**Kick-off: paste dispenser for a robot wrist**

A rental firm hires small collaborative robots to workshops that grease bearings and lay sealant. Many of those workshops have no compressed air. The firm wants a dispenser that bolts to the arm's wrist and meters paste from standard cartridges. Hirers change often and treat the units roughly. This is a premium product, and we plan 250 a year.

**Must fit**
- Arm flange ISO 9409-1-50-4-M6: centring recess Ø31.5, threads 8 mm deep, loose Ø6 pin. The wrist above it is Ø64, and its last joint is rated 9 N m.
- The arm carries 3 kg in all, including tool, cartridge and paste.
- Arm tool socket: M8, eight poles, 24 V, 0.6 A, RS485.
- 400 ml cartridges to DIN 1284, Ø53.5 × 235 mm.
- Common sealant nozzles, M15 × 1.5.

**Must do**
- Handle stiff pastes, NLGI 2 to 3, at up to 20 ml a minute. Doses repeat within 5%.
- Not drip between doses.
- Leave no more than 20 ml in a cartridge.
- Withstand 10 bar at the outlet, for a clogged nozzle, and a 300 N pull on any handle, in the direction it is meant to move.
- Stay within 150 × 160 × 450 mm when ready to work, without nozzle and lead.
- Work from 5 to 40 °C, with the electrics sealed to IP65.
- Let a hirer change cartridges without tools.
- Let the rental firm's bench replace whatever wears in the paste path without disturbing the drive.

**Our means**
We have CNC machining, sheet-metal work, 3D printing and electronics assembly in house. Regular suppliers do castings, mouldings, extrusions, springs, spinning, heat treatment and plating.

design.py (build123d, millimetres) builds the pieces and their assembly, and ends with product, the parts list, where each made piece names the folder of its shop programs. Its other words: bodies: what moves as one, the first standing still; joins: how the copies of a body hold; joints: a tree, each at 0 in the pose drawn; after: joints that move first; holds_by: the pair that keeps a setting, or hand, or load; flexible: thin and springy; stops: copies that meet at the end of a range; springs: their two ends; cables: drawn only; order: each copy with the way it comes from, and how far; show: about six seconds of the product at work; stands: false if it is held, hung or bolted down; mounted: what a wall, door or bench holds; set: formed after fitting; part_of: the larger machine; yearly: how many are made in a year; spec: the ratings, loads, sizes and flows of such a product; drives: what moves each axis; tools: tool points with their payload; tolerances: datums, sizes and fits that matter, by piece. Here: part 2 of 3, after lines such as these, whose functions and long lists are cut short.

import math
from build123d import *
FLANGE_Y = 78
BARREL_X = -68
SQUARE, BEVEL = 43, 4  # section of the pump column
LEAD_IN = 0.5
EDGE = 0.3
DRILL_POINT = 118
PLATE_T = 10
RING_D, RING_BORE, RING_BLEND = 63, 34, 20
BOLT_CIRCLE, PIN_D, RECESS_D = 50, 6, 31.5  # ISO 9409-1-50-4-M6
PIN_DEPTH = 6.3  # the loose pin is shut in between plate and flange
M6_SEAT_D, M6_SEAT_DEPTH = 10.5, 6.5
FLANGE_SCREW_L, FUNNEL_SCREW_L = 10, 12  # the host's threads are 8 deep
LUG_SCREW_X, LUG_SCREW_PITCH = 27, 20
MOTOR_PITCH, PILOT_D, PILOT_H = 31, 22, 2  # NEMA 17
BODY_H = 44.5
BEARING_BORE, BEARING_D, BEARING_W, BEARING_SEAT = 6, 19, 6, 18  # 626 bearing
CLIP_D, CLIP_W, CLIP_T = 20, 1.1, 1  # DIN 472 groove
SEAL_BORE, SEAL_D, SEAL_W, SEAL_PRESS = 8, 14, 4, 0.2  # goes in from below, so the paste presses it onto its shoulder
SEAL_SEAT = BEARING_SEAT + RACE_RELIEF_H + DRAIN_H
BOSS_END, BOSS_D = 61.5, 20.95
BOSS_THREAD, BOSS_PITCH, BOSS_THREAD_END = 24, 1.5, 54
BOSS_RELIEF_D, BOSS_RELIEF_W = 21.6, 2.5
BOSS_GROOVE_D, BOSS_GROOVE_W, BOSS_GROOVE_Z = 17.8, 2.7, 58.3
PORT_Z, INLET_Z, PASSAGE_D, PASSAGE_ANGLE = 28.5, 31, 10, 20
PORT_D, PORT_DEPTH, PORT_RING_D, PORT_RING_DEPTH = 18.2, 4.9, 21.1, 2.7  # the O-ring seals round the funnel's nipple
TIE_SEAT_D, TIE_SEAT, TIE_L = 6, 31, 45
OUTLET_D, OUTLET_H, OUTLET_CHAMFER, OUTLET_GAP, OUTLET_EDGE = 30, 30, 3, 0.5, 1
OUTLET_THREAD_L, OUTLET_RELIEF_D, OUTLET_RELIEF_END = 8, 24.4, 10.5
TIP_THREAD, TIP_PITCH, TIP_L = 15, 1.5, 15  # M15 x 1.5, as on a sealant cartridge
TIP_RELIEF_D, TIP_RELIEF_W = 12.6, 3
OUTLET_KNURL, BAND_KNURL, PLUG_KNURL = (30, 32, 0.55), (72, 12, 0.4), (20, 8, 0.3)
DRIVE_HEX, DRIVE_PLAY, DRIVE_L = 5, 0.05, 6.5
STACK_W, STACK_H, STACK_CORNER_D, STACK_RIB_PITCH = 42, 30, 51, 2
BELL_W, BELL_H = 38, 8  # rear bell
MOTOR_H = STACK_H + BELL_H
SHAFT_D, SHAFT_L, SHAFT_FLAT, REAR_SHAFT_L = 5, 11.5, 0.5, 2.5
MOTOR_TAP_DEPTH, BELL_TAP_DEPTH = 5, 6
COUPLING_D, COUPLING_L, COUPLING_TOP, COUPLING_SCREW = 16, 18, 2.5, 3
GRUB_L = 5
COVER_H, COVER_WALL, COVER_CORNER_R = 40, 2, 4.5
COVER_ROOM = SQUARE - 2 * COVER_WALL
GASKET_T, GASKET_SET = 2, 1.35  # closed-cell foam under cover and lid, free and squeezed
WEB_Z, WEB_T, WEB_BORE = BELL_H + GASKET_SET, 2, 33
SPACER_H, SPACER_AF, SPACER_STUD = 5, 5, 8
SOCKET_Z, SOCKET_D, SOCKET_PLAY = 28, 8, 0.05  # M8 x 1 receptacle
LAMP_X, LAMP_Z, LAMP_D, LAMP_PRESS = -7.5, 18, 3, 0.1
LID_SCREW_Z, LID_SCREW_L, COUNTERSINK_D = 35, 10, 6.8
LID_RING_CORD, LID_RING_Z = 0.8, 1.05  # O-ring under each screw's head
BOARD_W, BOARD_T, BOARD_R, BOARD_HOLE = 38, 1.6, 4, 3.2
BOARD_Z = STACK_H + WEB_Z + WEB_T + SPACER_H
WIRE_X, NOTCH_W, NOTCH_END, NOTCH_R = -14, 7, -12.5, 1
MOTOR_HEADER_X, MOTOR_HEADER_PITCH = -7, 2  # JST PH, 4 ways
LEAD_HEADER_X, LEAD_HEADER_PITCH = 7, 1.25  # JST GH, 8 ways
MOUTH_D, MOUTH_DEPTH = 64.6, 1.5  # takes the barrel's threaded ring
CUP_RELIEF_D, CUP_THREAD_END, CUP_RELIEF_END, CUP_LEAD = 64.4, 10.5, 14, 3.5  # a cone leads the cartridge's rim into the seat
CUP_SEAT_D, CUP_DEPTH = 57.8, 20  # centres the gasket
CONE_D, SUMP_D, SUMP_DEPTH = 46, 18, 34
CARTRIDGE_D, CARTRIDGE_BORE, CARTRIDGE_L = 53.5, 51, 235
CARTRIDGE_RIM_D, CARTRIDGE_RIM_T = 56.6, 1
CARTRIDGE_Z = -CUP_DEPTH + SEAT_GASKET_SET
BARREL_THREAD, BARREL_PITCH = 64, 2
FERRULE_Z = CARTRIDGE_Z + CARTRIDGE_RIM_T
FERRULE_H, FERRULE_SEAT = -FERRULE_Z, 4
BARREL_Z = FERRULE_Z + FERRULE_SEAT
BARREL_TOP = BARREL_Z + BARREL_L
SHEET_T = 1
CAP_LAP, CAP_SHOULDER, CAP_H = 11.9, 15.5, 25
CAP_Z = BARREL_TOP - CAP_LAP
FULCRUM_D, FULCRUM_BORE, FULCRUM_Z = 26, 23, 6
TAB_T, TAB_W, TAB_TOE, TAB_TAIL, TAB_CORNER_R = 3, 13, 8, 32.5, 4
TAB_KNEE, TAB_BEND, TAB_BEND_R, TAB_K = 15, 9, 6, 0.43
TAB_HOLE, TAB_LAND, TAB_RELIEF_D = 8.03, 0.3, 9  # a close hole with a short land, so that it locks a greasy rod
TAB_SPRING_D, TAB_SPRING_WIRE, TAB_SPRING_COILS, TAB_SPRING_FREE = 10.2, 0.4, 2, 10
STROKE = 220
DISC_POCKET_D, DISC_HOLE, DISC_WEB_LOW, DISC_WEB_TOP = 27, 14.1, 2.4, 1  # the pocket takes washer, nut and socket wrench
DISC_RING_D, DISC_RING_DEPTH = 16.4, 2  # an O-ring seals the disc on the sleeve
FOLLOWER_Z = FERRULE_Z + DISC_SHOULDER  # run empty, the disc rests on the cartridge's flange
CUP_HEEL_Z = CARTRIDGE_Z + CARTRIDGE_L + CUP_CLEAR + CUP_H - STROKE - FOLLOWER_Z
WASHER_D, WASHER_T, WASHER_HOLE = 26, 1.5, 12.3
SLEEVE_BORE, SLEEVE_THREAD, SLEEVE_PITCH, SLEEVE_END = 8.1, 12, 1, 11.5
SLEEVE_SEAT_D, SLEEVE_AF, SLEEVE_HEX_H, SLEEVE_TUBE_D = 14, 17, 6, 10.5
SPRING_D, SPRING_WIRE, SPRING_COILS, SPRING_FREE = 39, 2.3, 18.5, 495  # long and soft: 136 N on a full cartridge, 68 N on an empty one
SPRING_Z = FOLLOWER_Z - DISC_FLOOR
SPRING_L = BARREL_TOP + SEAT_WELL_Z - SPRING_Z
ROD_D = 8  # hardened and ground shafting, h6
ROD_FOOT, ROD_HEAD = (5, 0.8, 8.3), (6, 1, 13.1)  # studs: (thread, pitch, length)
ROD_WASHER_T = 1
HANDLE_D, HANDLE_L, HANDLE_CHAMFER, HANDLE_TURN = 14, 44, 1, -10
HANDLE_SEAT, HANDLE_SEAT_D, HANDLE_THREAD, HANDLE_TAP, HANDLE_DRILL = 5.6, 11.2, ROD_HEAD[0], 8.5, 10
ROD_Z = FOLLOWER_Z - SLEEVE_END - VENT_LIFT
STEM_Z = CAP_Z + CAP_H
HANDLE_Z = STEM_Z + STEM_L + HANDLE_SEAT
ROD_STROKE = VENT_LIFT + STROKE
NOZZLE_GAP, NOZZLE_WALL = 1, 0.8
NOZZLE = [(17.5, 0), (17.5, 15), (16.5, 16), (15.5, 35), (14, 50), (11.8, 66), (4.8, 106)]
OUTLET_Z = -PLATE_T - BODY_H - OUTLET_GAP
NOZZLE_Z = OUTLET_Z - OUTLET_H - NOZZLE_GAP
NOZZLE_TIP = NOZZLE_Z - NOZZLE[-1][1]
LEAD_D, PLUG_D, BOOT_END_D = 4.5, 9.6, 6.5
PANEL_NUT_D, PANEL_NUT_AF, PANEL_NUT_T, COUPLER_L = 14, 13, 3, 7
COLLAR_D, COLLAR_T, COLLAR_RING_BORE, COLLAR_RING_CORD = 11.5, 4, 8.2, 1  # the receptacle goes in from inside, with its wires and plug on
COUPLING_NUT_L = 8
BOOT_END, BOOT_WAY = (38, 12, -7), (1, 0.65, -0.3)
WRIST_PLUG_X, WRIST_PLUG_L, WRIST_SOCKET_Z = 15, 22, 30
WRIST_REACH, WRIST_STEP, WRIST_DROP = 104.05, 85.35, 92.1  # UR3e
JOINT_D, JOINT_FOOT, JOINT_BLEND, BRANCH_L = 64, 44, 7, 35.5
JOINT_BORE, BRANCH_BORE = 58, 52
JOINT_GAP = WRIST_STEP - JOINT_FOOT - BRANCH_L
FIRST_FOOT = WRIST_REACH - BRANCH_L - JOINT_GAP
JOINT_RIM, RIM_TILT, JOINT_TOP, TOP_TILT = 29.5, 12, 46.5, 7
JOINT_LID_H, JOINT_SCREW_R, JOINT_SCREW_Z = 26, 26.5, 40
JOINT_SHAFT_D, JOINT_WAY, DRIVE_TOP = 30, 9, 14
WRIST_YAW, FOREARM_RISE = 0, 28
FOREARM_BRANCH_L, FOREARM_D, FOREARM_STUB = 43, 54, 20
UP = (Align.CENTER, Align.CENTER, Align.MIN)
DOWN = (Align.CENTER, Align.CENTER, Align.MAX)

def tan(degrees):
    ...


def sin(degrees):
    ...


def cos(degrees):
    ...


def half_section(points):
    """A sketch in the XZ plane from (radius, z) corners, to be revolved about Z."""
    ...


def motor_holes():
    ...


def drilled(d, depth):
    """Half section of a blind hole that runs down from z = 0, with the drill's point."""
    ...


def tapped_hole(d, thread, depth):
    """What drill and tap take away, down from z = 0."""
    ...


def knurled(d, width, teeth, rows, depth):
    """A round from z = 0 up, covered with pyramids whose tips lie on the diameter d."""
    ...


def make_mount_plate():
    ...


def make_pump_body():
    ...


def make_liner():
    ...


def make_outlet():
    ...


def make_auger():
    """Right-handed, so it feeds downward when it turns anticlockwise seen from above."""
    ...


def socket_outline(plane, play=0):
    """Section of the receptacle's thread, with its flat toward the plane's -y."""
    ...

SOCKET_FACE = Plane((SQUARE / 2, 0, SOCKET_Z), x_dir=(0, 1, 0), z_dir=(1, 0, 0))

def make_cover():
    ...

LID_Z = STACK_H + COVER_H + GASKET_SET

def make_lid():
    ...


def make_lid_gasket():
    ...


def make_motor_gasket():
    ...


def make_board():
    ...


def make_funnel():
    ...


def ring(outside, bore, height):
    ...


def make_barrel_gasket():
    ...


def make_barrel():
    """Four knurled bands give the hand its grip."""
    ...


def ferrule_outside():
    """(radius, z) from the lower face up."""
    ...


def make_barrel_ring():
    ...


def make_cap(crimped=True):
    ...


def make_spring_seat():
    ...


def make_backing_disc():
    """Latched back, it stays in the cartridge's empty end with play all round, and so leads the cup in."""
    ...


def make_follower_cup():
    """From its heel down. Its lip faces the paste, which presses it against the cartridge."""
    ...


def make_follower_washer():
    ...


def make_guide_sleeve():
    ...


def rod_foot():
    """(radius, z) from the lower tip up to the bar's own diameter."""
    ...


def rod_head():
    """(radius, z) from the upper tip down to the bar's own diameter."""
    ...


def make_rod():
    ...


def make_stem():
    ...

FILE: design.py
def make_handle():
    with BuildPart() as handle:
        Cylinder(HANDLE_D / 2, HANDLE_L, rotation=(0, 90, 0))
        chamfer(handle.edges().filter_by(GeomType.CIRCLE), HANDLE_CHAMFER)
        with Locations(Location((0, 0, -HANDLE_SEAT), (180, 0, 0))):
            Cylinder(HANDLE_SEAT_D / 2, HANDLE_D, align=UP, mode=Mode.SUBTRACT)
            add(tapped_hole(HANDLE_THREAD, HANDLE_TAP, HANDLE_DRILL), mode=Mode.SUBTRACT)
    return handle.part


TAB_UNDERSIDE = -TAB_LAND / 2
TAB_RELIEF_DEPTH = TAB_T - TAB_LAND - (TAB_RELIEF_D - TAB_HOLE) / 2 / tan(DRILL_POINT / 2)
TAB_ARC = math.radians(TAB_BEND) * (TAB_BEND_R + TAB_K * TAB_T)  # bend allowance


def tab_outline():
    """The flat blank."""
    with BuildSketch(Plane.XY.offset(TAB_UNDERSIDE)) as outline:
        with Locations((-TAB_TOE, 0)):
            RectangleRounded(TAB_TOE + TAB_TAIL, TAB_W, TAB_CORNER_R, align=(Align.MIN, Align.CENTER))
    return outline.sketch


def make_rod_tab():
    """Its origin is the middle of the biting land; the tail is bent up to the thumb."""
    start = TAB_KNEE - TAB_ARC / 2
    knee = Axis((start, 0, TAB_UNDERSIDE + TAB_T + TAB_BEND_R), (0, -1, 0))
    with BuildPart() as tail:
        extrude(tab_outline().moved(Location((-TAB_ARC, 0))), TAB_T)
        split(bisect_by=Plane.YZ.offset(start), keep=Keep.TOP)
    with BuildPart() as tab:
        extrude(tab_outline(), TAB_T)
        split(bisect_by=Plane.YZ.offset(start), keep=Keep.BOTTOM)
        revolve(tab.faces().sort_by(Axis.X)[-1], knee, TAB_BEND)
        add(tail.part.rotate(knee, TAB_BEND))
        Hole(TAB_HOLE / 2)
        with Locations((0, 0, TAB_UNDERSIDE + TAB_T)):
            add(tab_relief(), mode=Mode.SUBTRACT)
    return tab.part


def tab_relief():
    with BuildPart() as relief:
        revolve(drilled(TAB_RELIEF_D, TAB_RELIEF_DEPTH), Axis.Z)
    return relief.part


# The tab rocks where its edges cross the seat's ring, close to the rod, and tilts until its land bites; pressed, it lies level,
# with its tail on the outer edge of the cap's slot
TAB_TILT = math.degrees(math.acos(ROD_D / math.hypot(TAB_HOLE, TAB_LAND)) - math.atan(TAB_LAND / TAB_HOLE))
TAB_PIVOT_X, TAB_PIVOT_Z = math.sqrt(FULCRUM_BORE**2 - TAB_W**2) / 2, BARREL_TOP + FULCRUM_Z
TAB_Z = TAB_PIVOT_Z - TAB_PIVOT_X * tan(TAB_TILT) - TAB_UNDERSIDE / cos(TAB_TILT)
TAB_SPRING_Z = TAB_Z + (TAB_UNDERSIDE + TAB_T) / cos(TAB_TILT) + TAB_SPRING_D / 2 * tan(TAB_TILT)
TAB_SPRING_L = CAP_Z + CAP_H - SHEET_T - TAB_SPRING_Z


def make_feed_spring():
    return ring(SPRING_D, SPRING_D - 2 * SPRING_WIRE, SPRING_L)


def make_tab_spring():
    return ring(TAB_SPRING_D, TAB_SPRING_D - 2 * TAB_SPRING_WIRE, TAB_SPRING_L)


# Bought parts of the tool

def make_motor_stator():
    with BuildPart() as stator:
        with BuildSketch():
            Rectangle(STACK_W, STACK_W)
            Circle(STACK_CORNER_D / 2, mode=Mode.INTERSECT)
        extrude(amount=STACK_H)
        # The laminations show at the corners
        with Locations(*[(0, 0, z) for z in range(STACK_RIB_PITCH, STACK_H, STACK_RIB_PITCH)]):
            add(ring(STACK_CORNER_D + 1, STACK_CORNER_D - 0.5, 0.4), mode=Mode.SUBTRACT)
        with BuildSketch(Plane.XY.offset(STACK_H)):
            RectangleRounded(BELL_W, BELL_W, BOARD_R)
        extrude(amount=BELL_H)
        Cylinder(PILOT_D / 2 - 0.015, PILOT_H, align=DOWN)
        Hole(SHAFT_D / 2 + 0.05)
        with Locations((0, 0, STACK_H / 2)):
            Cylinder(PILOT_D / 2 + 0.2, STACK_H - 4 + 0.2, mode=Mode.SUBTRACT)
        for z, depth, align in ((0, MOTOR_TAP_DEPTH, UP), (MOTOR_H, BELL_TAP_DEPTH, DOWN)):
            with Locations((0, 0, z)):
                with motor_holes():
                    Cylinder(3 / 2, depth, align=align, mode=Mode.SUBTRACT)
    return stator.part


def make_motor_rotor():
    with BuildPart() as rotor:
        with Locations((0, 0, -SHAFT_L)):
            Cylinder(SHAFT_D / 2, SHAFT_L + MOTOR_H + REAR_SHAFT_L, align=UP)
            with Locations((SHAFT_FLAT - SHAFT_D / 2, 0)):
                Box(SHAFT_D, SHAFT_D, SHAFT_L - COUPLING_TOP, align=(Align.MAX, Align.CENTER, Align.MIN), mode=Mode.SUBTRACT)
        with Locations((0, 0, STACK_H / 2)):
            Cylinder(PILOT_D / 2, STACK_H - 4)
    return rotor.part


def make_coupling():
    with BuildPart() as coupling:
        Cylinder(COUPLING_D / 2, COUPLING_L, align=DOWN)
        chamfer(coupling.edges().filter_by(GeomType.CIRCLE), EDGE)
        Hole(SHAFT_D / 2)
        extrude(hex_key(DRIVE_HEX, 0, -COUPLING_L), DRIVE_L + LEAD_IN, mode=Mode.SUBTRACT)
        with Locations((0, 0, -COUPLING_L)):
            Cone(BEARING_BORE / 2, BEARING_BORE / 2 - 1, 1, align=UP, mode=Mode.SUBTRACT)
        with Locations(Location((0, 0, -COUPLING_SCREW), (0, -90, 0))):
            Cylinder(3 / 2, COUPLING_D, align=UP, mode=Mode.SUBTRACT)
        # Crossed slits let it flex
        for k in range(4):
            with Locations(Location((0, 0, -COUPLING_L / 2 + 1.4 * (k - 2)), (0, 0, 90 * k))):
                with Locations((-BEARING_BORE / 2 - 1, 0)):
                    Box(COUPLING_D, COUPLING_D, 0.5, align=(Align.MIN, Align.CENTER, Align.CENTER), mode=Mode.SUBTRACT)
    return coupling.part


def make_circlip():
    with BuildPart() as clip:
        with BuildSketch():
            Circle(CLIP_D / 2)
            with Locations((0.4, 0)):
                Circle(CLIP_D / 2 - 2.1, mode=Mode.SUBTRACT)
            Rectangle(CLIP_D, 4, align=(Align.MIN, Align.CENTER), mode=Mode.SUBTRACT)
        extrude(amount=CLIP_T)
    return clip.part


def make_shaft_seal():
    """The open side and the lip face the paste."""
    outer, lip = (SEAL_D + SEAL_PRESS) / 2, SEAL_BORE / 2 - 0.15
    with BuildPart() as seal:
        revolve(half_section([(outer, 0), (outer, SEAL_W), (lip + 0.5, SEAL_W), (lip + 0.5, 1.8), (lip, 1), (lip + 0.5, 0.3), (lip + 1.3, 0.3),
                              (lip + 1.3, SEAL_W - 1.2), (outer - 1, SEAL_W - 1.2), (outer - 1, 0)]), Axis.Z)
    return seal.part


def make_o_ring(bore, cord):
    with BuildPart() as o_ring:
        Torus((bore + cord) / 2, cord / 2)
    return o_ring.part


def hex_key(across, depth, z):
    with BuildSketch(Plane.XY.offset(z - depth)) as socket:
        RegularPolygon(across / 2, 6, major_radius=False)
    return socket.sketch


def make_cap_screw(d, length):
    head, key = {3: (5.5, 2.5), 6: (10, 5)}[d]
    with BuildPart() as screw:
        revolve(half_section([(0, -length), (0.39 * d, -length), (d / 2, 0.11 * d - length), (d / 2, 0), (head / 2, 0), (head / 2, 0.9 * d),
                              (head / 2 - 0.08 * d, d), (0, d)]), Axis.Z)
        extrude(hex_key(key, 0.55 * d, d), d, mode=Mode.SUBTRACT)
    return screw.part


def make_sealing_screw():
    """The groove under its countersunk head takes the O-ring."""
    with BuildPart() as screw:
        revolve(half_section([(0, -LID_SCREW_L), (1.2, -LID_SCREW_L), (1.5, EDGE - LID_SCREW_L), (1.5, -1), (2.05, -0.45), (2.48, -0.88), (3.36, 0), (0, 0)]), Axis.Z)
        extrude(hex_key(2, 1.3, 0), 2, mode=Mode.SUBTRACT)
    return screw.part


def make_set_screw():
    with BuildPart() as screw:
        revolve(half_section([(0, -GRUB_L), (1.15, -GRUB_L), (1.5, 0.35 - GRUB_L), (1.5, 0), (0, 0)]), Axis.Z)
        extrude(hex_key(1.5, 2, 0), 2, mode=Mode.SUBTRACT)
    return screw.part


def make_nut(d, across, height, collar=0):
    corner = across / 2 / cos(30)
    with BuildPart() as nut:
        extrude(hex_key(across, 0, 0), height)
        lead = (corner - across / 2) * tan(38)
        revolve(half_section([(0, 0), (across / 2, 0), (corner + 0.01, lead), (corner + 0.01, height - lead), (across / 2, height), (0, height)]), Axis.Z, mode=Mode.INTERSECT)
        if collar:
            with Locations((0, 0, height)):
                Cone(0.47 * across, 0.4 * across, collar, align=UP)
        Hole(d / 2)
    return nut.part


def make_pin(d, length, lead):
    with BuildPart() as pin:
        Cylinder(d / 2, length, align=UP)
        chamfer(pin.edges().filter_by(GeomType.CIRCLE), lead)
    return pin.part


def make_spacer():
    with BuildPart() as spacer:
        extrude(hex_key(SPACER_AF, 0, 0), SPACER_H)
        Cylinder(3 / 2, SPACER_STUD, align=DOWN)
        with Locations((0, 0, SPACER_H)):
            Cylinder(3 / 2, SPACER_H - 0.8, align=DOWN, mode=Mode.SUBTRACT)
    return spacer.part


def make_light_pipe():
    """Three barbed ribs grip the hole."""
    rib, root, pitch = (LAMP_D + LAMP_PRESS) / 2, LAMP_D / 2 - 0.05, COVER_WALL / 3
    ribs = [corner for k in range(3) for corner in ((rib, -k * pitch), (rib, -(k + 0.5) * pitch), (root, -(k + 1) * pitch))]
    with BuildPart() as pipe:
        with BuildSketch(Plane.XZ):
            with BuildLine():
                Polyline((1.9, 0), *ribs, (root - EDGE, -COVER_WALL - EDGE), (0, -COVER_WALL - EDGE), (0, 1))
                RadiusArc((0, 1), (1.9, 0), 2.4)
            make_face()
        revolve(axis=Axis.Z)
    return pipe.part


def make_receptacle():
    """From the cover's outer face outward; the collar lies inside, with its O-ring in a groove."""
    groove = 0.8 * COLLAR_RING_CORD
    with BuildPart() as socket:
        with Locations((0, 0, -COVER_WALL)):
            Cylinder(COLLAR_D / 2, COLLAR_T, align=DOWN)
            Cylinder(COLLAR_RING_BORE / 2 + 1.3 * COLLAR_RING_CORD, groove, align=DOWN, mode=Mode.SUBTRACT)
        extrude(socket_outline(Plane.XY.offset(-COVER_WALL - groove)), groove + COVER_WALL + PANEL_NUT_T + COUPLER_L)
    return socket.part


def make_panel_nut():
    with BuildPart() as nut:
        Cylinder(PANEL_NUT_D / 2, PANEL_NUT_T, align=UP)
        fillet(nut.edges().group_by(Axis.Z)[-1], PANEL_NUT_T / 2)
        Box(PANEL_NUT_D + 1, PANEL_NUT_AF, PANEL_NUT_T, align=UP, mode=Mode.INTERSECT)
        Hole(SOCKET_D / 2)
    return nut.part


def make_tool_plug():
    """Moulded M8 plug with its long boot, along x from its mouth."""
    grip = COUPLER_L + 3
    with BuildPart() as plug:
        with BuildLine() as path:
            Spline((grip, 0, 0), BOOT_END, tangents=((1, 0, 0), BOOT_WAY))
        for t in (0, 0.33, 0.66, 1):
            with BuildSketch(Plane(path.line @ t, x_dir=Vector(0, 0, 1).cross(path.line % t), z_dir=path.line % t)):
                Circle((PLUG_D + (BOOT_END_D - PLUG_D) * t) / 2)
        loft()
        with Locations(Plane.YZ):
            Cylinder(PLUG_D / 2, grip, align=UP)
            Cylinder(SOCKET_D / 2, COUPLER_L, align=UP, mode=Mode.SUBTRACT)
    return plug.part


def make_wrist_plug():
    """Angled M8 plug, along z from its mouth; the lead leaves along y."""
    with BuildPart() as plug:
        revolve(half_section([(0, COUPLER_L), (SOCKET_D / 2, COUPLER_L), (SOCKET_D / 2, COUPLING_NUT_L + 1), (PLUG_D / 2, COUPLING_NUT_L + 1),
                              (PLUG_D / 2, WRIST_PLUG_X + 4.5), (PLUG_D / 2 - 1, WRIST_PLUG_X + 5.5), (0, WRIST_PLUG_X + 5.5)]), Axis.Z)
        with Locations(Location((0, 0, WRIST_PLUG_X), (-90, 0, 0))):
            Cone(PLUG_D / 2 - 0.7, BOOT_END_D / 2, WRIST_PLUG_L, align=UP)
    return plug.part


def make_wrist_plug_nut():
    with BuildPart() as nut:
        add(knurled(PLUG_D, COUPLING_NUT_L, *PLUG_KNURL))
        Hole(SOCKET_D / 2)
    return nut.part


# JST headers: (length, width, height, mated height)
MOTOR_HEADER = (9.9, 4.5, 6, 8)
LEAD_HEADER = (13.25, 4.25, 4.05, 7.3)


def plug_section(length, width, z, grip=0):
    """The key on one side lets the plug in one way only."""
    with BuildSketch(Plane.XY.offset(z)) as section:
        Rectangle(width - 1.4, length - 1.4 + grip)
        Rectangle(width / 2, 2, align=(Align.MIN, Align.CENTER))
    return section.sketch


def make_header(length, width, height, mated):
    with BuildPart() as header:
        Box(width, length, height, align=UP)
        extrude(plug_section(length, width, 1), height, mode=Mode.SUBTRACT)
    return header.part


def make_wire_plug(length, width, height, mated):
    with BuildPart() as plug:
        extrude(plug_section(length, width, 1, 0.08), mated - 1)
    return plug.part


def make_nozzle():
    seat = TIP_L - NOZZLE_GAP
    inside = [(TIP_THREAD / 2, 0), (TIP_THREAD / 2, -seat), (TIP_RELIEF_D / 2 - 1, -seat), (TIP_RELIEF_D / 2 - 1, -seat - 1.5),
              *[(d / 2 - NOZZLE_WALL, -z) for d, z in NOZZLE[3:]]]
    with BuildPart() as nozzle:
        revolve(half_section([(d / 2, -z) for d, z in NOZZLE] + inside[::-1]), Axis.Z)
    return nozzle.part

def make_cartridge():
    with BuildPart() as cartridge:
        revolve(half_section([(CONE_D / 2, 0), (CARTRIDGE_RIM_D / 2, 0), (CARTRIDGE_RIM_D / 2, CARTRIDGE_RIM_T), (CARTRIDGE_D / 2, CARTRIDGE_RIM_T),
                              (CARTRIDGE_D / 2, CARTRIDGE_L), (CARTRIDGE_BORE / 2, CARTRIDGE_L), (CARTRIDGE_BORE / 2, CARTRIDGE_RIM_T),
                              (CONE_D / 2, CARTRIDGE_RIM_T)]), Axis.Z)
    return cartridge.part


# Host wrist. A joint's axis is z, its output is at -z and its branch points along +x.

def slanted(z, tilt):
    return Plane((0, 0, z), x_dir=(cos(tilt), 0, sin(tilt)), z_dir=(-sin(tilt), 0, cos(tilt)))


def make_joint_housing(branch, foot):
    with BuildPart() as housing:
        with Locations((0, 0, -foot)):
            Cylinder(JOINT_D / 2, foot + JOINT_FOOT + JOINT_BLEND, align=UP, rotation=(0, 0, 180))
        with Locations(Plane.YZ):
            Cone(JOINT_D / 2 - 1.5, JOINT_D / 2 - 0.2, JOINT_FOOT, align=UP, rotation=(0, 0, 90))
        fillet(housing.edges().filter_by(GeomType.BSPLINE), JOINT_BLEND)
        split(bisect_by=Plane.YZ.offset(branch), keep=Keep.BOTTOM)
        split(bisect_by=slanted(JOINT_RIM, RIM_TILT), keep=Keep.BOTTOM)
        Hole(JOINT_BORE / 2)
        with Locations(Plane.YZ):
            Cylinder(BRANCH_BORE / 2, branch, align=UP, mode=Mode.SUBTRACT)
    return housing.part


def lid_screw_places():
    return [Location((JOINT_SCREW_R * cos(a), JOINT_SCREW_R * sin(a), JOINT_SCREW_Z + JOINT_SCREW_R * cos(a) * tan(TOP_TILT)), (0, 0, a)) for a in (60, 180, 300)]


def make_joint_lid():
    r = JOINT_D / 2
    with BuildPart() as lid:
        with Locations(slanted(JOINT_TOP, TOP_TILT) * Location((-1.3, 0))):
            Cone(r + 1.5, r - 2.2, JOINT_LID_H, align=DOWN)
        fillet(lid.faces().filter_by(GeomType.PLANE).sort_by(Axis.Z)[-1].edges(), 5)
        split(bisect_by=slanted(JOINT_RIM + 1, RIM_TILT), keep=Keep.TOP)
        with Locations(slanted(JOINT_RIM, RIM_TILT)):
            Cylinder(r + 1.5, 2.5, align=UP)
            Cylinder(r - 10, JOINT_TOP - JOINT_RIM - 4, align=UP, mode=Mode.SUBTRACT)
        with Locations(*lid_screw_places()):
            with Locations((3, 0)):
                add(screw_pocket(), mode=Mode.SUBTRACT)
            Cylinder(3 / 2, 4, align=DOWN, mode=Mode.SUBTRACT)
    return lid.part


def screw_pocket():
    with BuildPart() as pocket:
        with BuildSketch():
            SlotCenterToCenter(6, 7)
        extrude(amount=15)
    return pocket.part


def make_joint_drive():
    """Strain wave gear, frameless motor, brake, encoders and driver, as one closed cartridge."""
    shaft, way = JOINT_SHAFT_D / 2 + 0.05, JOINT_WAY / 2
    with BuildPart() as drive:
        revolve(half_section([(shaft, -JOINT_FOOT), (JOINT_BORE / 2, -JOINT_FOOT), (JOINT_BORE / 2, -22), (22, -22), (22, DRIVE_TOP), (way, DRIVE_TOP), (way, -27.9),
                              (shaft + 3, -27.9), (shaft + 3, -32.1), (shaft, -32.1)]), Axis.Z)
    return drive.part


def make_joint_output():
    face, way, shaft = -JOINT_FOOT - JOINT_GAP, JOINT_WAY / 2, JOINT_SHAFT_D / 2
    with BuildPart() as output:
        revolve(half_section([(way, face), (BRANCH_BORE / 2 - 3, face), (BRANCH_BORE / 2 - 3, face - 4), (BRANCH_BORE / 2, face - 4), (BRANCH_BORE / 2, face),
                              (JOINT_BORE / 2, face), (JOINT_BORE / 2, -JOINT_FOOT - 0.1), (shaft, -JOINT_FOOT - 0.1), (shaft, -32), (shaft + 3, -32),
                              (shaft + 3, -28), (way, -28)]), Axis.Z)
    return output.part


def make_joint_ring():
    return ring(JOINT_D - 0.4, JOINT_BORE, JOINT_GAP - 0.1)


TOOL_FLANGE_H = WRIST_DROP - JOINT_FOOT - JOINT_GAP
FLANGE_TAP_DEPTH, FLANGE_PIN_DEPTH = 8, 6.2


def make_tool_flange():
    r = RING_D / 2
    with BuildPart() as flange:
        revolve(half_section([(0, 6), (RECESS_D / 2, 6), (RECESS_D / 2, 0), (r - EDGE, 0), (r, EDGE), (r, 6.2), (r - 0.4, 6.5), (r, 6.8), (r, TOOL_FLANGE_H),
                              (BRANCH_BORE / 2, TOOL_FLANGE_H), (BRANCH_BORE / 2, 14), (0, 14)]), Axis.Z)
        with PolarLocations(BOLT_CIRCLE / 2, 4, 45):
            Cylinder(6 / 2, FLANGE_TAP_DEPTH, align=UP, mode=Mode.SUBTRACT)
        with Locations((-BOLT_CIRCLE / 2, 0)):
            Cylinder(PIN_D / 2, FLANGE_PIN_DEPTH, align=UP, mode=Mode.SUBTRACT)
        with Locations(Location((1 - r, 0, WRIST_SOCKET_Z), (0, -90, 0))):
            Cylinder(PLUG_D / 2, 3, align=UP)
            Cylinder(SOCKET_D / 2, 3 + COUPLER_L, align=UP)
    return flange.part


def make_forearm_end():
    """Along z from the first joint's branch."""
    r, tube = JOINT_D / 2, FOREARM_D / 2
    with BuildPart() as forearm:
        with BuildSketch(Plane.XZ):
            with BuildLine():
                Polyline((tube, FOREARM_STUB), (tube - 3, FOREARM_STUB), (tube - 3, -4), (BRANCH_BORE / 2, -4), (BRANCH_BORE / 2, 0), (JOINT_BORE / 2, 0),
                         (JOINT_BORE / 2, JOINT_GAP - 0.1), (r - 0.2, JOINT_GAP - 0.1), (r - 0.2, JOINT_GAP + 3))
                RadiusArc((r - 0.2, JOINT_GAP + 3), (tube, JOINT_GAP + 11), 9)
                Line((tube, JOINT_GAP + 11), (tube, FOREARM_STUB))
            make_face()
        revolve(axis=Axis.Z)
    return forearm.part


# Places

TOOL = Location((0, 0, -NOZZLE_TIP))
PUMP = TOOL * Location((0, 0, -PLATE_T))
COVER = TOOL * Location((0, 0, STACK_H))
BOARD = TOOL * Location((0, 0, BOARD_Z))
FEED = TOOL * Location((BARREL_X, 0, 0))
FOLLOWER = FEED * Location((0, 0, FOLLOWER_Z))
FLANGE = TOOL * Location((0, FLANGE_Y, 0))
WRIST_3 = FLANGE * Location((0, 0, WRIST_DROP), (0, 0, WRIST_YAW))
WRIST_2 = WRIST_3 * Location((WRIST_STEP, 0, 0), (0, 90, 0)) * Rotation(0, 0, 90)
WRIST_1 = WRIST_2 * Location((WRIST_REACH, 0, 0), (0, 90, 0)) * Rotation(0, 0, 180 - FOREARM_RISE)
FOREARM = WRIST_1 * Location((FOREARM_BRANCH_L, 0, 0), (0, 90, 0))
WRISTS = (WRIST_1, WRIST_2, WRIST_3)
DRIVES = (WRIST_1 * Location((0, 0, JOINT_FOOT - FIRST_FOOT)), WRIST_2, WRIST_3)
MOTOR_SCREWS = motor_holes().locations
FLANGE_SCREWS = PolarLocations(BOLT_CIRCLE / 2, 4, 45).locations
PIN_SLOTS = PolarLocations(BOLT_CIRCLE / 2, 4).locations
SOCKET = COVER * SOCKET_FACE.location
LID_SCREWS = [COVER * Location((0, side * SQUARE / 2, LID_SCREW_Z), (-90 * side, 0, 0)) for side in (-1, 1)]
WRIST_PLUG = FLANGE * Location((-RING_D / 2 - 2, 0, WRIST_SOCKET_Z), (0, -90, 0))
UPWARD = (180, 0, 0)

if __name__ == "__main__":
    housing, joint_lid, joint_drive, joint_output, joint_ring = make_joint_housing(BRANCH_L, JOINT_FOOT), make_joint_lid(), make_joint_drive(), make_joint_output(), make_joint_ring()
    flange_screw, funnel_screw = make_cap_screw(6, FLANGE_SCREW_L), make_cap_screw(6, FUNNEL_SCREW_L)
    tie_screw, short_screw = make_cap_screw(3, TIE_L), make_cap_screw(3, 5)
    wrist_screw, lid_screw, spacer = make_cap_screw(3, 4), make_sealing_screw(), make_spacer()
    lid_ring, pump_ring = make_o_ring(3, LID_RING_CORD), make_o_ring(17.5, 2)
    assembly = Compound(children=[
        FOREARM * make_forearm_end(),  # Forearm end-1
        WRIST_1 * make_joint_housing(FOREARM_BRANCH_L, FIRST_FOOT),  # First wrist housing-1
        *[place * housing for place in (WRIST_2, WRIST_3)],  # Wrist housing
        *[place * joint_lid for place in WRISTS],  # Wrist lid
        *[place * screw * wrist_screw for place in WRISTS for screw in lid_screw_places()],  # Wrist lid screw
        *[place * joint_drive for place in DRIVES],  # Wrist drive
        *[place * joint_output for place in DRIVES],  # Wrist output
        *[place * joint_ring for place in [*(wrist * Location((0, 0, -JOINT_FOOT - JOINT_GAP)) for wrist in DRIVES), FOREARM]],  # Wrist ring
        FLANGE * make_tool_flange(),  # Tool flange-1
        TOOL * make_mount_plate(),  # Mount plate-1
        FLANGE * Location((-BOLT_CIRCLE / 2, 0, -PIN_DEPTH)) * make_pin(PIN_D, 12, 0.6),  # Orientation pin-1
        *[FLANGE * place * Location((0, 0, M6_SEAT_DEPTH - PLATE_T), UPWARD) * flange_screw for place in FLANGE_SCREWS],  # Flange screw
        TOOL * make_motor_stator(),  # Motor stator-1
        TOOL * make_motor_rotor(),  # Motor rotor-1
        TOOL * Location((0, 0, MOTOR_H + REAR_SHAFT_L)) * make_pin(6, 3, 0.15),  # Encoder magnet-1
        TOOL * Location((0, 0, -COUPLING_TOP)) * make_coupling(),  # Coupling-1
        TOOL * Location((SHAFT_FLAT - SHAFT_D / 2 - GRUB_L, 0, -COUPLING_TOP - COUPLING_SCREW), (0, -90, 0)) * make_set_screw(),  # Set screw-1
        PUMP * make_pump_body(),  # Pump body-1
        *[PUMP * place * Location((0, 0, -TIE_SEAT), UPWARD) * tie_screw for place in MOTOR_SCREWS],  # Tie screw
        PUMP * Location((0, 0, -SEAL_SEAT - SEAL_W)) * make_shaft_seal(),  # Shaft seal-1
        PUMP * Location((0, 0, -BEARING_SEAT)) * ring(BEARING_D, 10.3, BEARING_W),  # Bearing outer ring-1
        PUMP * Location((0, 0, -BEARING_SEAT)) * ring(10.2, BEARING_BORE, BEARING_W),  # Bearing inner ring-1
        PUMP * Location((0, 0, BEARING_W - BEARING_SEAT)) * make_circlip(),  # Circlip-1
        PUMP * Location((0, 0, -BEARING_SEAT)) * make_auger(),  # Auger-1
        PUMP * Location((0, 0, -BOSS_END)) * make_liner(),  # Liner-1
        PUMP * Location((0, 0, -BOSS_GROOVE_Z)) * pump_ring,  # Outlet O-ring-1
        TOOL * Location((0, 0, OUTLET_Z)) * make_outlet(),  # Outlet-1
        TOOL * Location((0, 0, NOZZLE_Z)) * make_nozzle(),  # Nozzle-1
        TOOL * Location((0, 0, MOTOR_H - (GASKET_T - GASKET_SET) / 2)) * make_motor_gasket(),  # Motor gasket-1
        COVER * make_cover(),  # Cover-1
        *[COVER * place * Location((0, 0, WEB_Z + WEB_T)) * spacer for place in MOTOR_SCREWS],  # Spacer
        BOARD * make_board(),  # Control board-1
        *[BOARD * place * Location((0, 0, BOARD_T)) * short_screw for place in MOTOR_SCREWS],  # Board screw
        BOARD * Location((MOTOR_HEADER_X, 0, BOARD_T)) * make_header(*MOTOR_HEADER),  # Motor header-1
        BOARD * Location((MOTOR_HEADER_X, 0, BOARD_T)) * make_wire_plug(*MOTOR_HEADER),  # Motor plug-1
        BOARD * Location((LEAD_HEADER_X, 0, BOARD_T)) * make_header(*LEAD_HEADER),  # Supply header-1
        BOARD * Location((LEAD_HEADER_X, 0, BOARD_T)) * make_wire_plug(*LEAD_HEADER),  # Supply plug-1
        COVER * Location((LAMP_X, -SQUARE / 2, LAMP_Z), (90, 0, 0)) * make_light_pipe(),  # Light pipe-1
        SOCKET * make_receptacle(),  # Receptacle-1
        SOCKET * Location((0, 0, -COVER_WALL - 0.4 * COLLAR_RING_CORD)) * make_o_ring(COLLAR_RING_BORE, COLLAR_RING_CORD),  # Receptacle O-ring-1
        SOCKET * make_panel_nut(),  # Receptacle nut-1
        TOOL * Location((0, 0, LID_Z - (GASKET_T + GASKET_SET) / 2)) * make_lid_gasket(),  # Lid gasket-1
        TOOL * Location((0, 0, LID_Z)) * make_lid(),  # Lid-1
        *[place * lid_screw for place in LID_SCREWS],  # Lid screw
        *[place * Location((0, 0, -LID_RING_Z)) * lid_ring for place in LID_SCREWS],  # Lid screw O-ring
        COVER * Location((SQUARE / 2 + PANEL_NUT_T, 0, SOCKET_Z)) * make_tool_plug(),  # Tool plug-1
        WRIST_PLUG * make_wrist_plug(),  # Wrist plug-1
        WRIST_PLUG * make_wrist_plug_nut(),  # Wrist plug nut-1
        PUMP * Location(((PORT_RING_DEPTH - SQUARE) / 2, 0, -PORT_Z), (0, 90, 0)) * pump_ring,  # Port O-ring-1
        FEED * make_funnel(),  # Funnel-1
        *[TOOL * Location((-LUG_SCREW_X, side * LUG_SCREW_PITCH / 2, -M6_SEAT_DEPTH)) * funnel_screw for side in (-1, 1)],  # Funnel screw
        FEED * Location((0, 0, -CUP_DEPTH)) * make_barrel_gasket(),  # Barrel gasket-1
        FEED * Location((0, 0, CARTRIDGE_Z)) * make_cartridge(),  # Cartridge-1
        FEED * Location((0, 0, FERRULE_Z)) * make_barrel_ring(),  # Barrel ring-1
        FEED * Location((0, 0, BARREL_Z)) * make_barrel(),  # Barrel-1
        FEED * Location((0, 0, BARREL_TOP)) * make_spring_seat(),  # Spring seat-1
        FEED * Location((0, 0, CAP_Z)) * make_cap(),  # Cap-1
        FEED * Location((0, 0, TAB_Z), (0, -TAB_TILT, 0)) * make_rod_tab(),  # Rod tab-1
        FEED * Location((0, 0, TAB_SPRING_Z)) * make_tab_spring(),  # Tab spring-1
        FEED * Location((0, 0, SPRING_Z)) * make_feed_spring(),  # Feed spring-1
        FOLLOWER * make_guide_sleeve(),  # Guide sleeve-1
        FOLLOWER * make_o_ring(7.8, 1.5),  # Rod O-ring-1
        FOLLOWER * make_backing_disc(),  # Backing disc-1
        FOLLOWER * Location((0, 0, CUP_HEEL_Z)) * make_follower_cup(),  # Follower cup-1
        FOLLOWER * Location((0, 0, DISC_RING_DEPTH / 2 - DISC_WEB_LOW)) * make_o_ring(SLEEVE_SEAT_D, 1.5),  # Sleeve O-ring-1
        FOLLOWER * Location((0, 0, -DISC_WEB_LOW - WASHER_T)) * make_follower_washer(),  # Follower washer-1
        FOLLOWER * Location((0, 0, -DISC_WEB_LOW - WASHER_T), UPWARD) * make_nut(SLEEVE_THREAD, 18, 6),  # Follower nut-1
        FEED * Location((0, 0, ROD_Z)) * make_rod(),  # Rod-1
        FEED * Location((0, 0, ROD_Z), UPWARD) * ring(10, 5.3, ROD_WASHER_T),  # Rod washer-1
        FEED * Location((0, 0, ROD_Z - ROD_WASHER_T), UPWARD) * make_nut(ROD_FOOT[0], 8, 4.7, 1.5),  # Rod nut-1
        FEED * Location((0, 0, STEM_Z)) * make_stem(),  # Handle stem-1
        FEED * Location((0, 0, HANDLE_Z), (0, 0, HANDLE_TURN)) * make_handle(),  # Handle-1
    ])


def point(place, x=0, y=0, z=0):
    return [round(v, 3) for v in (place * Location((x, y, z))).position]


def way(place, x=0, y=0, z=0):
    return [round(a - b, 5) for a, b in zip((place * Location((x, y, z))).position, place.position)]


def copies(name, *numbers):
    return [f"{name}-{n}" for n in numbers]


def thread(male, d, pitch, start, end):
    return {"male": male, "d": d, "pitch": pitch, "from": list(start), "to": list(end)}


def axial(male, d, pitch, z0, z1, x=0, y=0):
    return thread(male, d, pitch, (x, y, z0), (x, y, z1))


def made(folder, material, finish, *threads):
    return {"folder": folder, "material": material, "finish": finish, **({"threads": list(threads)} if threads else {})}


def bought(name, finish, material, grams, *threads):
    return {"bought": name, "finish": finish, "material": material, "grams": grams, **({"threads": list(threads)} if threads else {})}


def wrist_link(n):
    """The fixed side of wrist joint n."""
    return [f"Wrist housing-{n - 1}" if n > 1 else "First wrist housing-1", f"Wrist lid-{n}", f"Wrist drive-{n}", *copies("Wrist lid screw", 3 * n - 2, 3 * n - 1, 3 * n)]


ALUMINIUM = "aluminium 6061-T6"
HOST = "UR3e wrist of the host arm: three size 0 servo joints, 48 V, with tool flange"
MOTOR = "stepper motor NEMA 17, 42 x 38, IP65, 1.8 deg, 0.4 N m at 1 A, run at 5 W; ordered with a 38 mm rear bell and both shafts cut to length"
RECEPTACLE = "M8 8-pole rear-mounted panel receptacle with nut and wires, IP67, 30 V 1.5 A"
ANGLED_PLUG = "M8 8-pole plug, moulded on the lead, 30 V 1.5 A"
HOST_COPIES = ["Forearm end-1", "Tool flange-1", *wrist_link(1), *wrist_link(2), *wrist_link(3), *copies("Wrist output", 1, 2, 3), *copies("Wrist ring", 1, 2, 3, 4)]
FOLLOWER_COPIES = ["Guide sleeve-1", "Rod O-ring-1", "Backing disc-1", "Follower cup-1", "Sleeve O-ring-1", "Follower washer-1", "Follower nut-1"]
TOOL_COPIES = ["Wrist output-3", "Wrist ring-3", "Tool flange-1", "Mount plate-1", "Orientation pin-1", *copies("Flange screw", 1, 2, 3, 4), "Motor stator-1",
               "Pump body-1", *copies("Tie screw", 1, 2, 3, 4), "Shaft seal-1", "Bearing outer ring-1", "Circlip-1", "Liner-1", "Outlet O-ring-1", "Outlet-1", "Nozzle-1",
               "Motor gasket-1", "Cover-1", *copies("Spacer", 1, 2, 3, 4), "Control board-1", *copies("Board screw", 1, 2, 3, 4), "Motor header-1", "Motor plug-1",
               "Supply header-1", "Supply plug-1", "Light pipe-1", "Receptacle-1", "Receptacle O-ring-1", "Receptacle nut-1", "Lid gasket-1", "Lid-1",
               *copies("Lid screw", 1, 2), *copies("Lid screw O-ring", 1, 2), "Tool plug-1", "Wrist plug-1", "Wrist plug nut-1", "Port O-ring-1", "Funnel-1",
               *copies("Funnel screw", 1, 2), "Barrel gasket-1", "Cartridge-1", "Barrel ring-1", "Barrel-1", "Spring seat-1", "Cap-1", "Tab spring-1", "Feed spring-1"]
ABOVE, BELOW, LEFT, RIGHT, FRONT, BACK = [0, 0, 1], [0, 0, -1], [-1, 0, 0], [1, 0, 0], [0, -1, 0], [0, 1, 0]


def put(names, side=None, travel=0):
    return {"put": [names] if isinstance(names, str) else names, **({"from": side, "travel": travel} if side else {})}


def motor_wire(k):
    y, top = (k - 1.5) * MOTOR_HEADER_PITCH, BOARD_Z + BOARD_T + MOTOR_HEADER[3]
    bend = (MOTOR_HEADER_X - WIRE_X) / 2
    return {"d": 1.1, "finish": ("black", "green", "red", "blue")[k] + " plastic", "through": [
        ["tool", point(TOOL, WIRE_X, 0.7 * y, MOTOR_H), ABOVE], ["tool", point(TOOL, WIRE_X, 0.7 * y, top + 1), ABOVE],
        ["tool", point(TOOL, WIRE_X + bend, y, top + 1 + bend), RIGHT], ["tool", point(TOOL, MOTOR_HEADER_X, y, top), BELOW]]}


def supply_wire(k):
    """A loop under the lid lets the plug be lifted off its header and out of the cover."""
    y, top, bend = (k - 3.5) * LEAD_HEADER_PITCH, BOARD_Z + BOARD_T + LEAD_HEADER[3], 3.5
    return {"d": 0.8, "finish": ("white", "brown", "green", "yellow", "grey", "pink", "blue", "red")[k] + " plastic", "through": [
        ["tool", point(COVER, COVER_ROOM / 2 - COLLAR_T, 0.65 * y, SOCKET_Z + k % 2), LEFT], ["tool", point(TOOL, 0, y, top + 3 * bend), LEFT],
        ["tool", point(TOOL, -bend, y, top + 2 * bend), BELOW], ["tool", point(TOOL, 0, y, top + bend), RIGHT],
        ["tool", point(TOOL, LEAD_HEADER_X - bend, y, top + bend), RIGHT], ["tool", point(TOOL, LEAD_HEADER_X, y, top), BELOW]]}


def through_joint(place, fixed):
    """The host's harness: in at the branch, over the drive and down the hollow shaft."""
    return [[fixed, point(place, BRANCH_L - 2, 0, 0), way(place, -1, 0, 0)], [fixed, point(place, 25.5, 0, 11), way(place, 0, 0, 1)],
            [fixed, point(place, 12, 0, 30), way(place, -1, 0, 0)], [fixed, point(place, 0, 0, 16), way(place, 0, 0, -1)],
            [fixed, point(place, 0, 0, -JOINT_FOOT), way(place, 0, 0, -1)]]


product = {
    "name": "Airless 400 ml cartridge dispenser for collaborative arms",
    "yearly": 250,
    "part_of": "collaborative robot arm",
    "stands": False,
    "mounted": ["Forearm end-1"],  # the rest of the host's arm is left out
    "pieces": {
        "Mount plate": made("mount_plate", ALUMINIUM, "aluminium"),
        "Pump body": made("pump_body", ALUMINIUM, "aluminium", axial(True, BOSS_THREAD, BOSS_PITCH, -BODY_H - BOSS_RELIEF_W, -BOSS_THREAD_END)),
        "Outlet": made("outlet", ALUMINIUM, "aluminium", axial(False, BOSS_THREAD, BOSS_PITCH, 0, -OUTLET_THREAD_L),
                       axial(True, TIP_THREAD, TIP_PITCH, -OUTLET_H - TIP_RELIEF_W, -OUTLET_H - TIP_L)),
        "Auger": made("auger", "stainless steel 420", "stainless steel"),
        "Liner": made("liner", "acetal (POM)", "white plastic"),
        "Cover": made("cover", ALUMINIUM, "aluminium"),
        "Lid": made("lid", "acetal (POM)", "black plastic"),
        "Lid gasket": made("lid_gasket", "foam", "black rubber"),
        "Motor gasket": made("motor_gasket", "foam", "black rubber"),
        "Control board": made("control_board", "FR4", "green"),
        "Funnel": made("funnel", ALUMINIUM, "aluminium", axial(False, BARREL_THREAD, BARREL_PITCH, -MOUTH_DEPTH, -CUP_THREAD_END)),
        "Barrel gasket": made("barrel_gasket", "rubber NBR", "black rubber"),
        "Barrel ring": made("barrel_ring", "mild steel S235", "zinc steel", axial(True, BARREL_THREAD, BARREL_PITCH, ferrule_outside()[3][1], FERRULE_H - EDGE)),
        "Barrel": {**made("barrel", "mild steel S235", "zinc steel"), "set": True},
        "Cap": {**made("cap", "steel DC01", "zinc steel"), "set": True},
        "Spring seat": made("spring_seat", ALUMINIUM, "aluminium"),
        "Rod tab": made("rod_tab", "steel C45", "zinc steel"),
        "Tab spring": made("tab_spring", "spring steel", "steel"),
        "Feed spring": made("feed_spring", "spring steel", "steel"),
        "Guide sleeve": made("guide_sleeve", "brass C360", "brass", axial(True, SLEEVE_THREAD, SLEEVE_PITCH, -DISC_WEB_LOW - WASHER_T, -SLEEVE_END)),
        "Backing disc": made("backing_disc", "acetal (POM)", "white plastic"),
        "Follower cup": made("follower_cup", "rubber NBR", "black rubber"),
        "Follower washer": made("follower_washer", "steel DC01", "zinc steel"),
        "Rod": made("rod", "hardened shaft steel", "steel", axial(True, *ROD_FOOT[:2], rod_foot()[2][1], rod_foot()[0][1]),
                    axial(True, *ROD_HEAD[:2], rod_head()[2][1], rod_head()[0][1])),
        "Handle stem": made("handle_stem", "free-cutting steel 11SMnPb30", "chrome"),
        "Handle": made("handle", "free-cutting steel 11SMnPb30", "chrome", axial(False, *ROD_HEAD[:2], -HANDLE_SEAT, HANDLE_TAP - HANDLE_SEAT)),
        "Motor stator": bought(MOTOR, "black paint", "steel", 195, *[axial(False, 3, 0.5, z0, z1, p.position.X, p.position.Y) for p in MOTOR_SCREWS
                                                                    for z0, z1 in ((0, MOTOR_TAP_DEPTH), (MOTOR_H, MOTOR_H - BELL_TAP_DEPTH))]),
        "Motor rotor": bought(MOTOR, "steel", "steel", 60),
        "Encoder magnet": {"bought": "MAGNET 6x3"},  # magnetised across its diameter
        "Coupling": bought("flexible slit coupling 16 x 18, bore 5 and hexagon socket 5, 1 N m", "aluminium", "aluminium", 8,
                           thread(False, 3, 0.5, (-COUPLING_D / 2, 0, -COUPLING_SCREW), (-SHAFT_D / 2, 0, -COUPLING_SCREW))),
        "Set screw": {"bought": "ISO4026 M3x5"},
        "Shaft seal": bought("pressure lip seal 8 x 14 x 4, FKM, rubber-cased, 10 bar at 300 rpm", "brown rubber", "rubber FKM", 1),
        "Bearing outer ring": {"bought": "BEARING 626"},  # sealed, 2RS
        "Bearing inner ring": {"bought": "BEARING 626"},
        "Circlip": {**bought("circlip DIN 472 19 x 1", "blackened steel", "spring steel", 0.8), "flexible": True},
        "Outlet O-ring": {"bought": "ORING 17.5x2", "material": "rubber FKM"},
        "Port O-ring": {"bought": "ORING 17.5x2", "material": "rubber FKM"},
        "Rod O-ring": {"bought": "ORING 7.8x1.5", "material": "rubber NBR"},
        "Sleeve O-ring": {"bought": f"ORING {SLEEVE_SEAT_D}x1.5", "material": "rubber NBR"},
        "Receptacle O-ring": {"bought": f"ORING {COLLAR_RING_BORE}x{COLLAR_RING_CORD}", "material": "rubber NBR"},
        "Lid screw O-ring": {"bought": f"ORING 3x{LID_RING_CORD}", "material": "rubber NBR"},
        "Nozzle": bought("sealant nozzle M15 x 1.5, 106 long, polyethylene", "#e4e6ee plastic", "HDPE", 4, axial(False, TIP_THREAD, TIP_PITCH, 0, NOZZLE_GAP - TIP_L)),
        "Cartridge": bought("grease cartridge 400 ml, DIN 1284, run empty", "white plastic", "HDPE", 45),
        "Orientation pin": {"bought": "ISO2338 6x12"},
        "Flange screw": {"bought": f"ISO4762 M6x{FLANGE_SCREW_L}", "finish": "stainless steel", "material": "stainless steel 304"},
        "Funnel screw": {"bought": f"ISO4762 M6x{FUNNEL_SCREW_L}", "finish": "stainless steel", "material": "stainless steel 304"},
        "Tie screw": {"bought": f"ISO4762 M3x{TIE_L}", "finish": "stainless steel", "material": "stainless steel 304"},
        "Board screw": {"bought": "ISO4762 M3x5", "finish": "stainless steel", "material": "stainless steel 304"},
        "Lid screw": bought(f"countersunk sealing screw M3 x {LID_SCREW_L}, head to ISO 10642, grooved for an O-ring", "stainless steel", "stainless steel 304", 0.6,
                            axial(True, 3, 0.5, -2, -LID_SCREW_L)),
        "Follower nut": {"bought": "ISO4035 M12x1"},
        "Rod washer": {"bought": "ISO7089 M5"},
        "Rod nut": {"bought": "ISO7040 M5"},
        "Spacer": bought("hexagon spacer M3 x 5, male and female", "brass", "brass", 1, axial(True, 3, 0.5, 0, -SPACER_STUD), axial(False, 3, 0.5, SPACER_H, 0.8)),
        "Motor header": bought("JST B4B-PH-K header, 2 A", "white plastic", "PA6", 0.3),
        "Motor plug": bought("JST PHR-4 plug, 2 A", "white plastic", "PA6", 0.2),
        "Supply header": bought("JST BM08B-GHS header, 1 A", "white plastic", "PA6", 0.3),
        "Supply plug": bought("JST GHR-08V plug, 1 A", "white plastic", "PA6", 0.2),
        "Light pipe": bought("sealed press-in light pipe 3 mm, barbed, green", "#7be01e plastic", "PC", 0.1),
        "Receptacle": bought(RECEPTACLE, "chrome", "brass", 7, axial(True, SOCKET_D, 1, -COVER_WALL, PANEL_NUT_T + COUPLER_L)),
        "Receptacle nut": bought("M8 x 1 round panel nut, 13 across flats, black", "black plastic", "PA6", 0.4, axial(False, SOCKET_D, 1, 0, PANEL_NUT_T)),
        "Tool plug": bought("M8 8-pole plug with boot, moulded on the lead, 30 V 1.5 A", "black plastic", "PA6", 12, thread(False, SOCKET_D, 1, (0, 0, 0), (COUPLER_L, 0, 0))),
        "Wrist plug": bought(ANGLED_PLUG, "black plastic", "PA6", 10),
        "Wrist plug nut": bought(ANGLED_PLUG, "chrome", "brass", 1, axial(False, SOCKET_D, 1, 0, COUPLER_L)),
        "Forearm end": bought(HOST, "aluminium", "aluminium", 60),
        "First wrist housing": bought(HOST, "#77777a paint", "aluminium", 140),
        "Wrist housing": bought(HOST, "#77777a paint", "aluminium", 130),
        "Wrist lid": bought(HOST, "#a3cde2 plastic", "ABS", 20),
        "Wrist lid screw": bought(HOST, "steel", "steel", 0.7),
        "Wrist drive": bought(HOST, "steel", "steel", 620),
        "Wrist output": bought(HOST, "aluminium", "aluminium", 60),
        "Wrist ring": bought(HOST, "black plastic", "PA6", 4),
        "Tool flange": bought(HOST, "aluminium", "aluminium", 200,
                              *[axial(False, 6, 1, 0, FLANGE_TAP_DEPTH, p.position.X, p.position.Y) for p in FLANGE_SCREWS],
                              thread(True, SOCKET_D, 1, (-RING_D / 2 - 2, 0, WRIST_SOCKET_Z), (-RING_D / 2 - 2 - COUPLER_L, 0, WRIST_SOCKET_Z))),
    },

    "bodies": {
        "forearm": ["Forearm end-1", "Wrist ring-4", *wrist_link(1)],
        "wrist 1 link": ["Wrist output-1", "Wrist ring-1", *wrist_link(2)],
        "wrist 2 link": ["Wrist output-2", "Wrist ring-2", *wrist_link(3)],
        "tool": TOOL_COPIES,
        "auger": ["Motor rotor-1", "Encoder magnet-1", "Coupling-1", "Set screw-1", "Bearing inner ring-1", "Auger-1"],
        "rod": ["Rod-1", "Rod washer-1", "Rod nut-1", "Handle stem-1", "Handle-1"],
        "follower": FOLLOWER_COPIES,
        "tab": ["Rod tab-1"],
    },
    # Set screw, tie screws, spacers, follower nut and handle go in with threadlocker, and the two wire plugs hold by their own latch or ribs
    "joins": [["Shaft seal-1", "Pump body-1", "press"], ["Circlip-1", "Pump body-1", "snap"], ["Encoder magnet-1", "Motor rotor-1", "glue"],
              ["Light pipe-1", "Cover-1", "press"], ["Cap-1", "Barrel-1", "crimp"], ["Barrel-1", "Barrel ring-1", "crimp"],
              ["Motor header-1", "Control board-1", "solder"], ["Supply header-1", "Control board-1", "solder"],
              ["Motor plug-1", "Motor header-1", "press"], ["Supply plug-1", "Supply header-1", "press"]],
    # The wrist's ranges are the host's own, and its third joint is endless. The tool meets the wrist within them, so the host's limits are set narrower.
    "joints": [
        {"name": "wrist 1", "type": "hinge", "on": "forearm", "moves": "wrist 1 link", "at": point(WRIST_1), "axis": way(WRIST_1, z=-1), "range": [-360, 360]},
        {"name": "wrist 2", "type": "hinge", "on": "wrist 1 link", "moves": "wrist 2 link", "at": point(WRIST_2), "axis": way(WRIST_2, z=-1), "range": [-360, 360]},
        {"name": "wrist 3", "type": "hinge", "on": "wrist 2 link", "moves": "tool", "at": point(WRIST_3), "axis": way(WRIST_3, z=-1)},
        {"name": "auger", "type": "hinge", "on": "tool", "moves": "auger", "at": point(TOOL), "axis": ABOVE},
        # Once its vent is open, the rod takes the follower along
        {"name": "rod", "type": "slide", "on": "tool", "moves": "rod", "at": point(FEED, z=STEM_Z), "axis": ABOVE, "range": [0, ROD_STROKE], "after": {"follower": STROKE},
         "holds_by": ["Rod tab-1", "Rod-1"]},
        {"name": "follower", "type": "slide", "on": "tool", "moves": "follower", "at": point(FOLLOWER), "axis": ABOVE, "range": [0, STROKE], "holds_by": "load"},
        # The tab has no pin: it rocks on the edge of the seat's ring
        {"name": "rod tab", "type": "hinge", "on": "tool", "moves": "tab", "at": point(FEED, TAB_PIVOT_X, 0, TAB_PIVOT_Z), "axis": BACK, "range": [0, TAB_TILT]},
    ],
    "stops": [{"joint": "rod", "at": 0, "between": ["Handle stem-1", "Cap-1"]}, {"joint": "rod", "at": ROD_STROKE, "between": ["Rod washer-1", "Guide sleeve-1"]},
              {"joint": "follower", "at": 0, "between": ["Backing disc-1", "Cartridge-1"]}, {"joint": "follower", "at": STROKE, "between": ["Guide sleeve-1", "Spring seat-1"]},
              {"joint": "rod tab", "at": 0, "between": ["Rod tab-1", "Rod-1"]}, {"joint": "rod tab", "at": TAB_TILT, "between": ["Rod tab-1", "Cap-1"]}],
    "springs": [{"copy": "Feed spring-1", "from": ["follower", point(FEED, z=SPRING_Z)], "to": ["tool", point(FEED, z=SPRING_Z + SPRING_L)]},
                {"copy": "Tab spring-1", "from": ["tab", point(FEED, z=TAB_SPRING_Z)], "to": ["tool", point(FEED, z=TAB_SPRING_Z + TAB_SPRING_L)]}],
    "drives": [*[{"joint": f"wrist {n}", "by": [f"Wrist drive-{n}", f"Wrist output-{n}"], "rated": 9, "peak": 12, "speed": 360, "brake": True} for n in (1, 2, 3)],
               {"joint": "auger", "by": ["Motor stator-1", "Motor rotor-1"], "rated": 0.25, "peak": 0.3, "speed": 1800, "brake": False}],
    "tools": [{"on": "Nozzle-1", "at": point(TOOL, z=NOZZLE_TIP), "payload_kg": 0.4}],
    # Rails: 24 V, 0.6 A from the host's tool socket, by the lead, the receptacle and J1, through fuse F1 and diode D1; 3.3 V, 0.1 A from step-down U1.
    # Stepper, limited to 0.75 A a phase: driver U2, J2 and four wires. Encoder: U5 on the board's underside, over the magnet. Lamp: D4 behind the light pipe.
    # RS485 (U4) and two 24 V inputs reach controller U3 by the same lead. The tool has no brake, fan or stop button: the host's stop drops
    # the run input and the supply, and a pull-up holds the driver off. The wrist joints hang on the host's own 48 V harness, with a slip ring in the third.
    "cables": [
        {"d": LEAD_D, "finish": "black rubber", "through": [
            ["tool", point(COVER, SQUARE / 2 + PANEL_NUT_T + BOOT_END[0], BOOT_END[1], SOCKET_Z + BOOT_END[2]), list(BOOT_WAY)],
            ["tool", point(TOOL, 77, 42, 40), [0, 1, -0.35]], ["tool", point(TOOL, 32, 112, 27), [-0.75, 0.65, 0]],
            ["tool", point(TOOL, -22, 130, WRIST_SOCKET_Z - 1), LEFT],
            ["tool", point(FLANGE, -RING_D / 2 - 2 - WRIST_PLUG_X, WRIST_PLUG_L, WRIST_SOCKET_Z), FRONT]]},
        *[motor_wire(k) for k in range(4)],
        *[supply_wire(k) for k in range(8)],
        {"d": 3, "finish": "grey plastic", "through": [
            ["forearm", point(FOREARM, z=FOREARM_STUB), way(FOREARM, z=-1)], *through_joint(WRIST_1, "forearm"), *through_joint(WRIST_2, "wrist 1 link"),
            *through_joint(WRIST_3, "wrist 2 link")[:3], ["wrist 2 link", point(WRIST_3, -JOINT_WAY, 0, DRIVE_TOP), BELOW]]},
        {"d": 3, "finish": "grey plastic", "through": [
            ["tool", point(FLANGE, -JOINT_WAY, 0, TOOL_FLANGE_H), BELOW], ["tool", point(FLANGE, -BRANCH_BORE / 2, 0, WRIST_SOCKET_Z), LEFT]]},
    ],
    "order": [
        put(HOST_COPIES),
        {"group": "pump", "steps": [put("Pump body-1"), put("Shaft seal-1", BELOW, 45), put(["Bearing outer ring-1", "Bearing inner ring-1"], ABOVE, 30),
                                    put("Circlip-1", ABOVE, 25), put("Outlet O-ring-1", BELOW, 10), put("Port O-ring-1", LEFT, 10)]},
        {"group": "motor", "steps": [put(["Motor stator-1", "Motor rotor-1"]), put("Encoder magnet-1", ABOVE, 10), put("Coupling-1", BELOW, 15), put("Set screw-1", LEFT, 10)]},
        {"group": "board", "steps": [put("Control board-1"), put(["Motor header-1", "Supply header-1"], ABOVE, 10)]},
        {"group": "lid", "steps": [put("Lid-1"), put("Lid gasket-1", BELOW, 15)]},
        {"group": "receptacle", "steps": [put("Receptacle-1"), put("Receptacle O-ring-1", RIGHT, 15)]},
        {"group": "front screw", "steps": [put("Lid screw-1"), put("Lid screw O-ring-1", BACK, 12)]},
        {"group": "rear screw", "steps": [put("Lid screw-2"), put("Lid screw O-ring-2", FRONT, 12)]},
        {"group": "pump unit", "steps": [
            put("Mount plate-1"), put("Orientation pin-1", ABOVE, 15), put("@motor", ABOVE, 30), put("@pump", BELOW, 30),
            put(copies("Tie screw", 1, 2, 3, 4), BELOW, 65), put("Auger-1", BELOW, 75), put("Liner-1", BELOW, 40), put("Outlet-1", BELOW, 35),
            put("Motor gasket-1", ABOVE, 15), put("Cover-1", ABOVE, 20), put(copies("Spacer", 1, 2, 3, 4), ABOVE, 45), put("@board", ABOVE, 30),
            put(copies("Board screw", 1, 2, 3, 4), ABOVE, 35), put("Light pipe-1", FRONT, 10), {"put": ["@receptacle"], "path": [[-13, 0, 0], [0, 0, 25]]},
            put("Receptacle nut-1", RIGHT, 15), put(["Motor plug-1", "Supply plug-1"], ABOVE, 25), put("@lid", ABOVE, 15),
            put("@front screw", FRONT, 12), put("@rear screw", BACK, 12), put("Funnel-1", LEFT, 20), put(copies("Funnel screw", 1, 2), ABOVE, 90),
            put("Barrel gasket-1", ABOVE, 25)]},
        {"group": "follower", "steps": [put("Guide sleeve-1"), put("Rod O-ring-1", BELOW, 20), put("Backing disc-1", BELOW, 30), put("Follower cup-1", ABOVE, 25),
                                        put("Sleeve O-ring-1", BELOW, 15), put("Follower washer-1", BELOW, 15), put("Follower nut-1", BELOW, 15)]},
        # A dummy pin keeps the tab and its spring in line until the rod pushes it out
        {"group": "latch", "steps": [put("Cap-1"), put("Tab spring-1", BELOW, 30),
                                     {"put": ["Rod tab-1"], "path": [[-12 * cos(TAB_TILT + TAB_BEND), 0, -12 * sin(TAB_TILT + TAB_BEND)], [0, 0, -30]]}]},
        {"group": "plunger", "steps": [put("Rod-1"), put("Rod washer-1", BELOW, 15), put("Rod nut-1", BELOW, 15), put("@follower", ABOVE, 330)]},
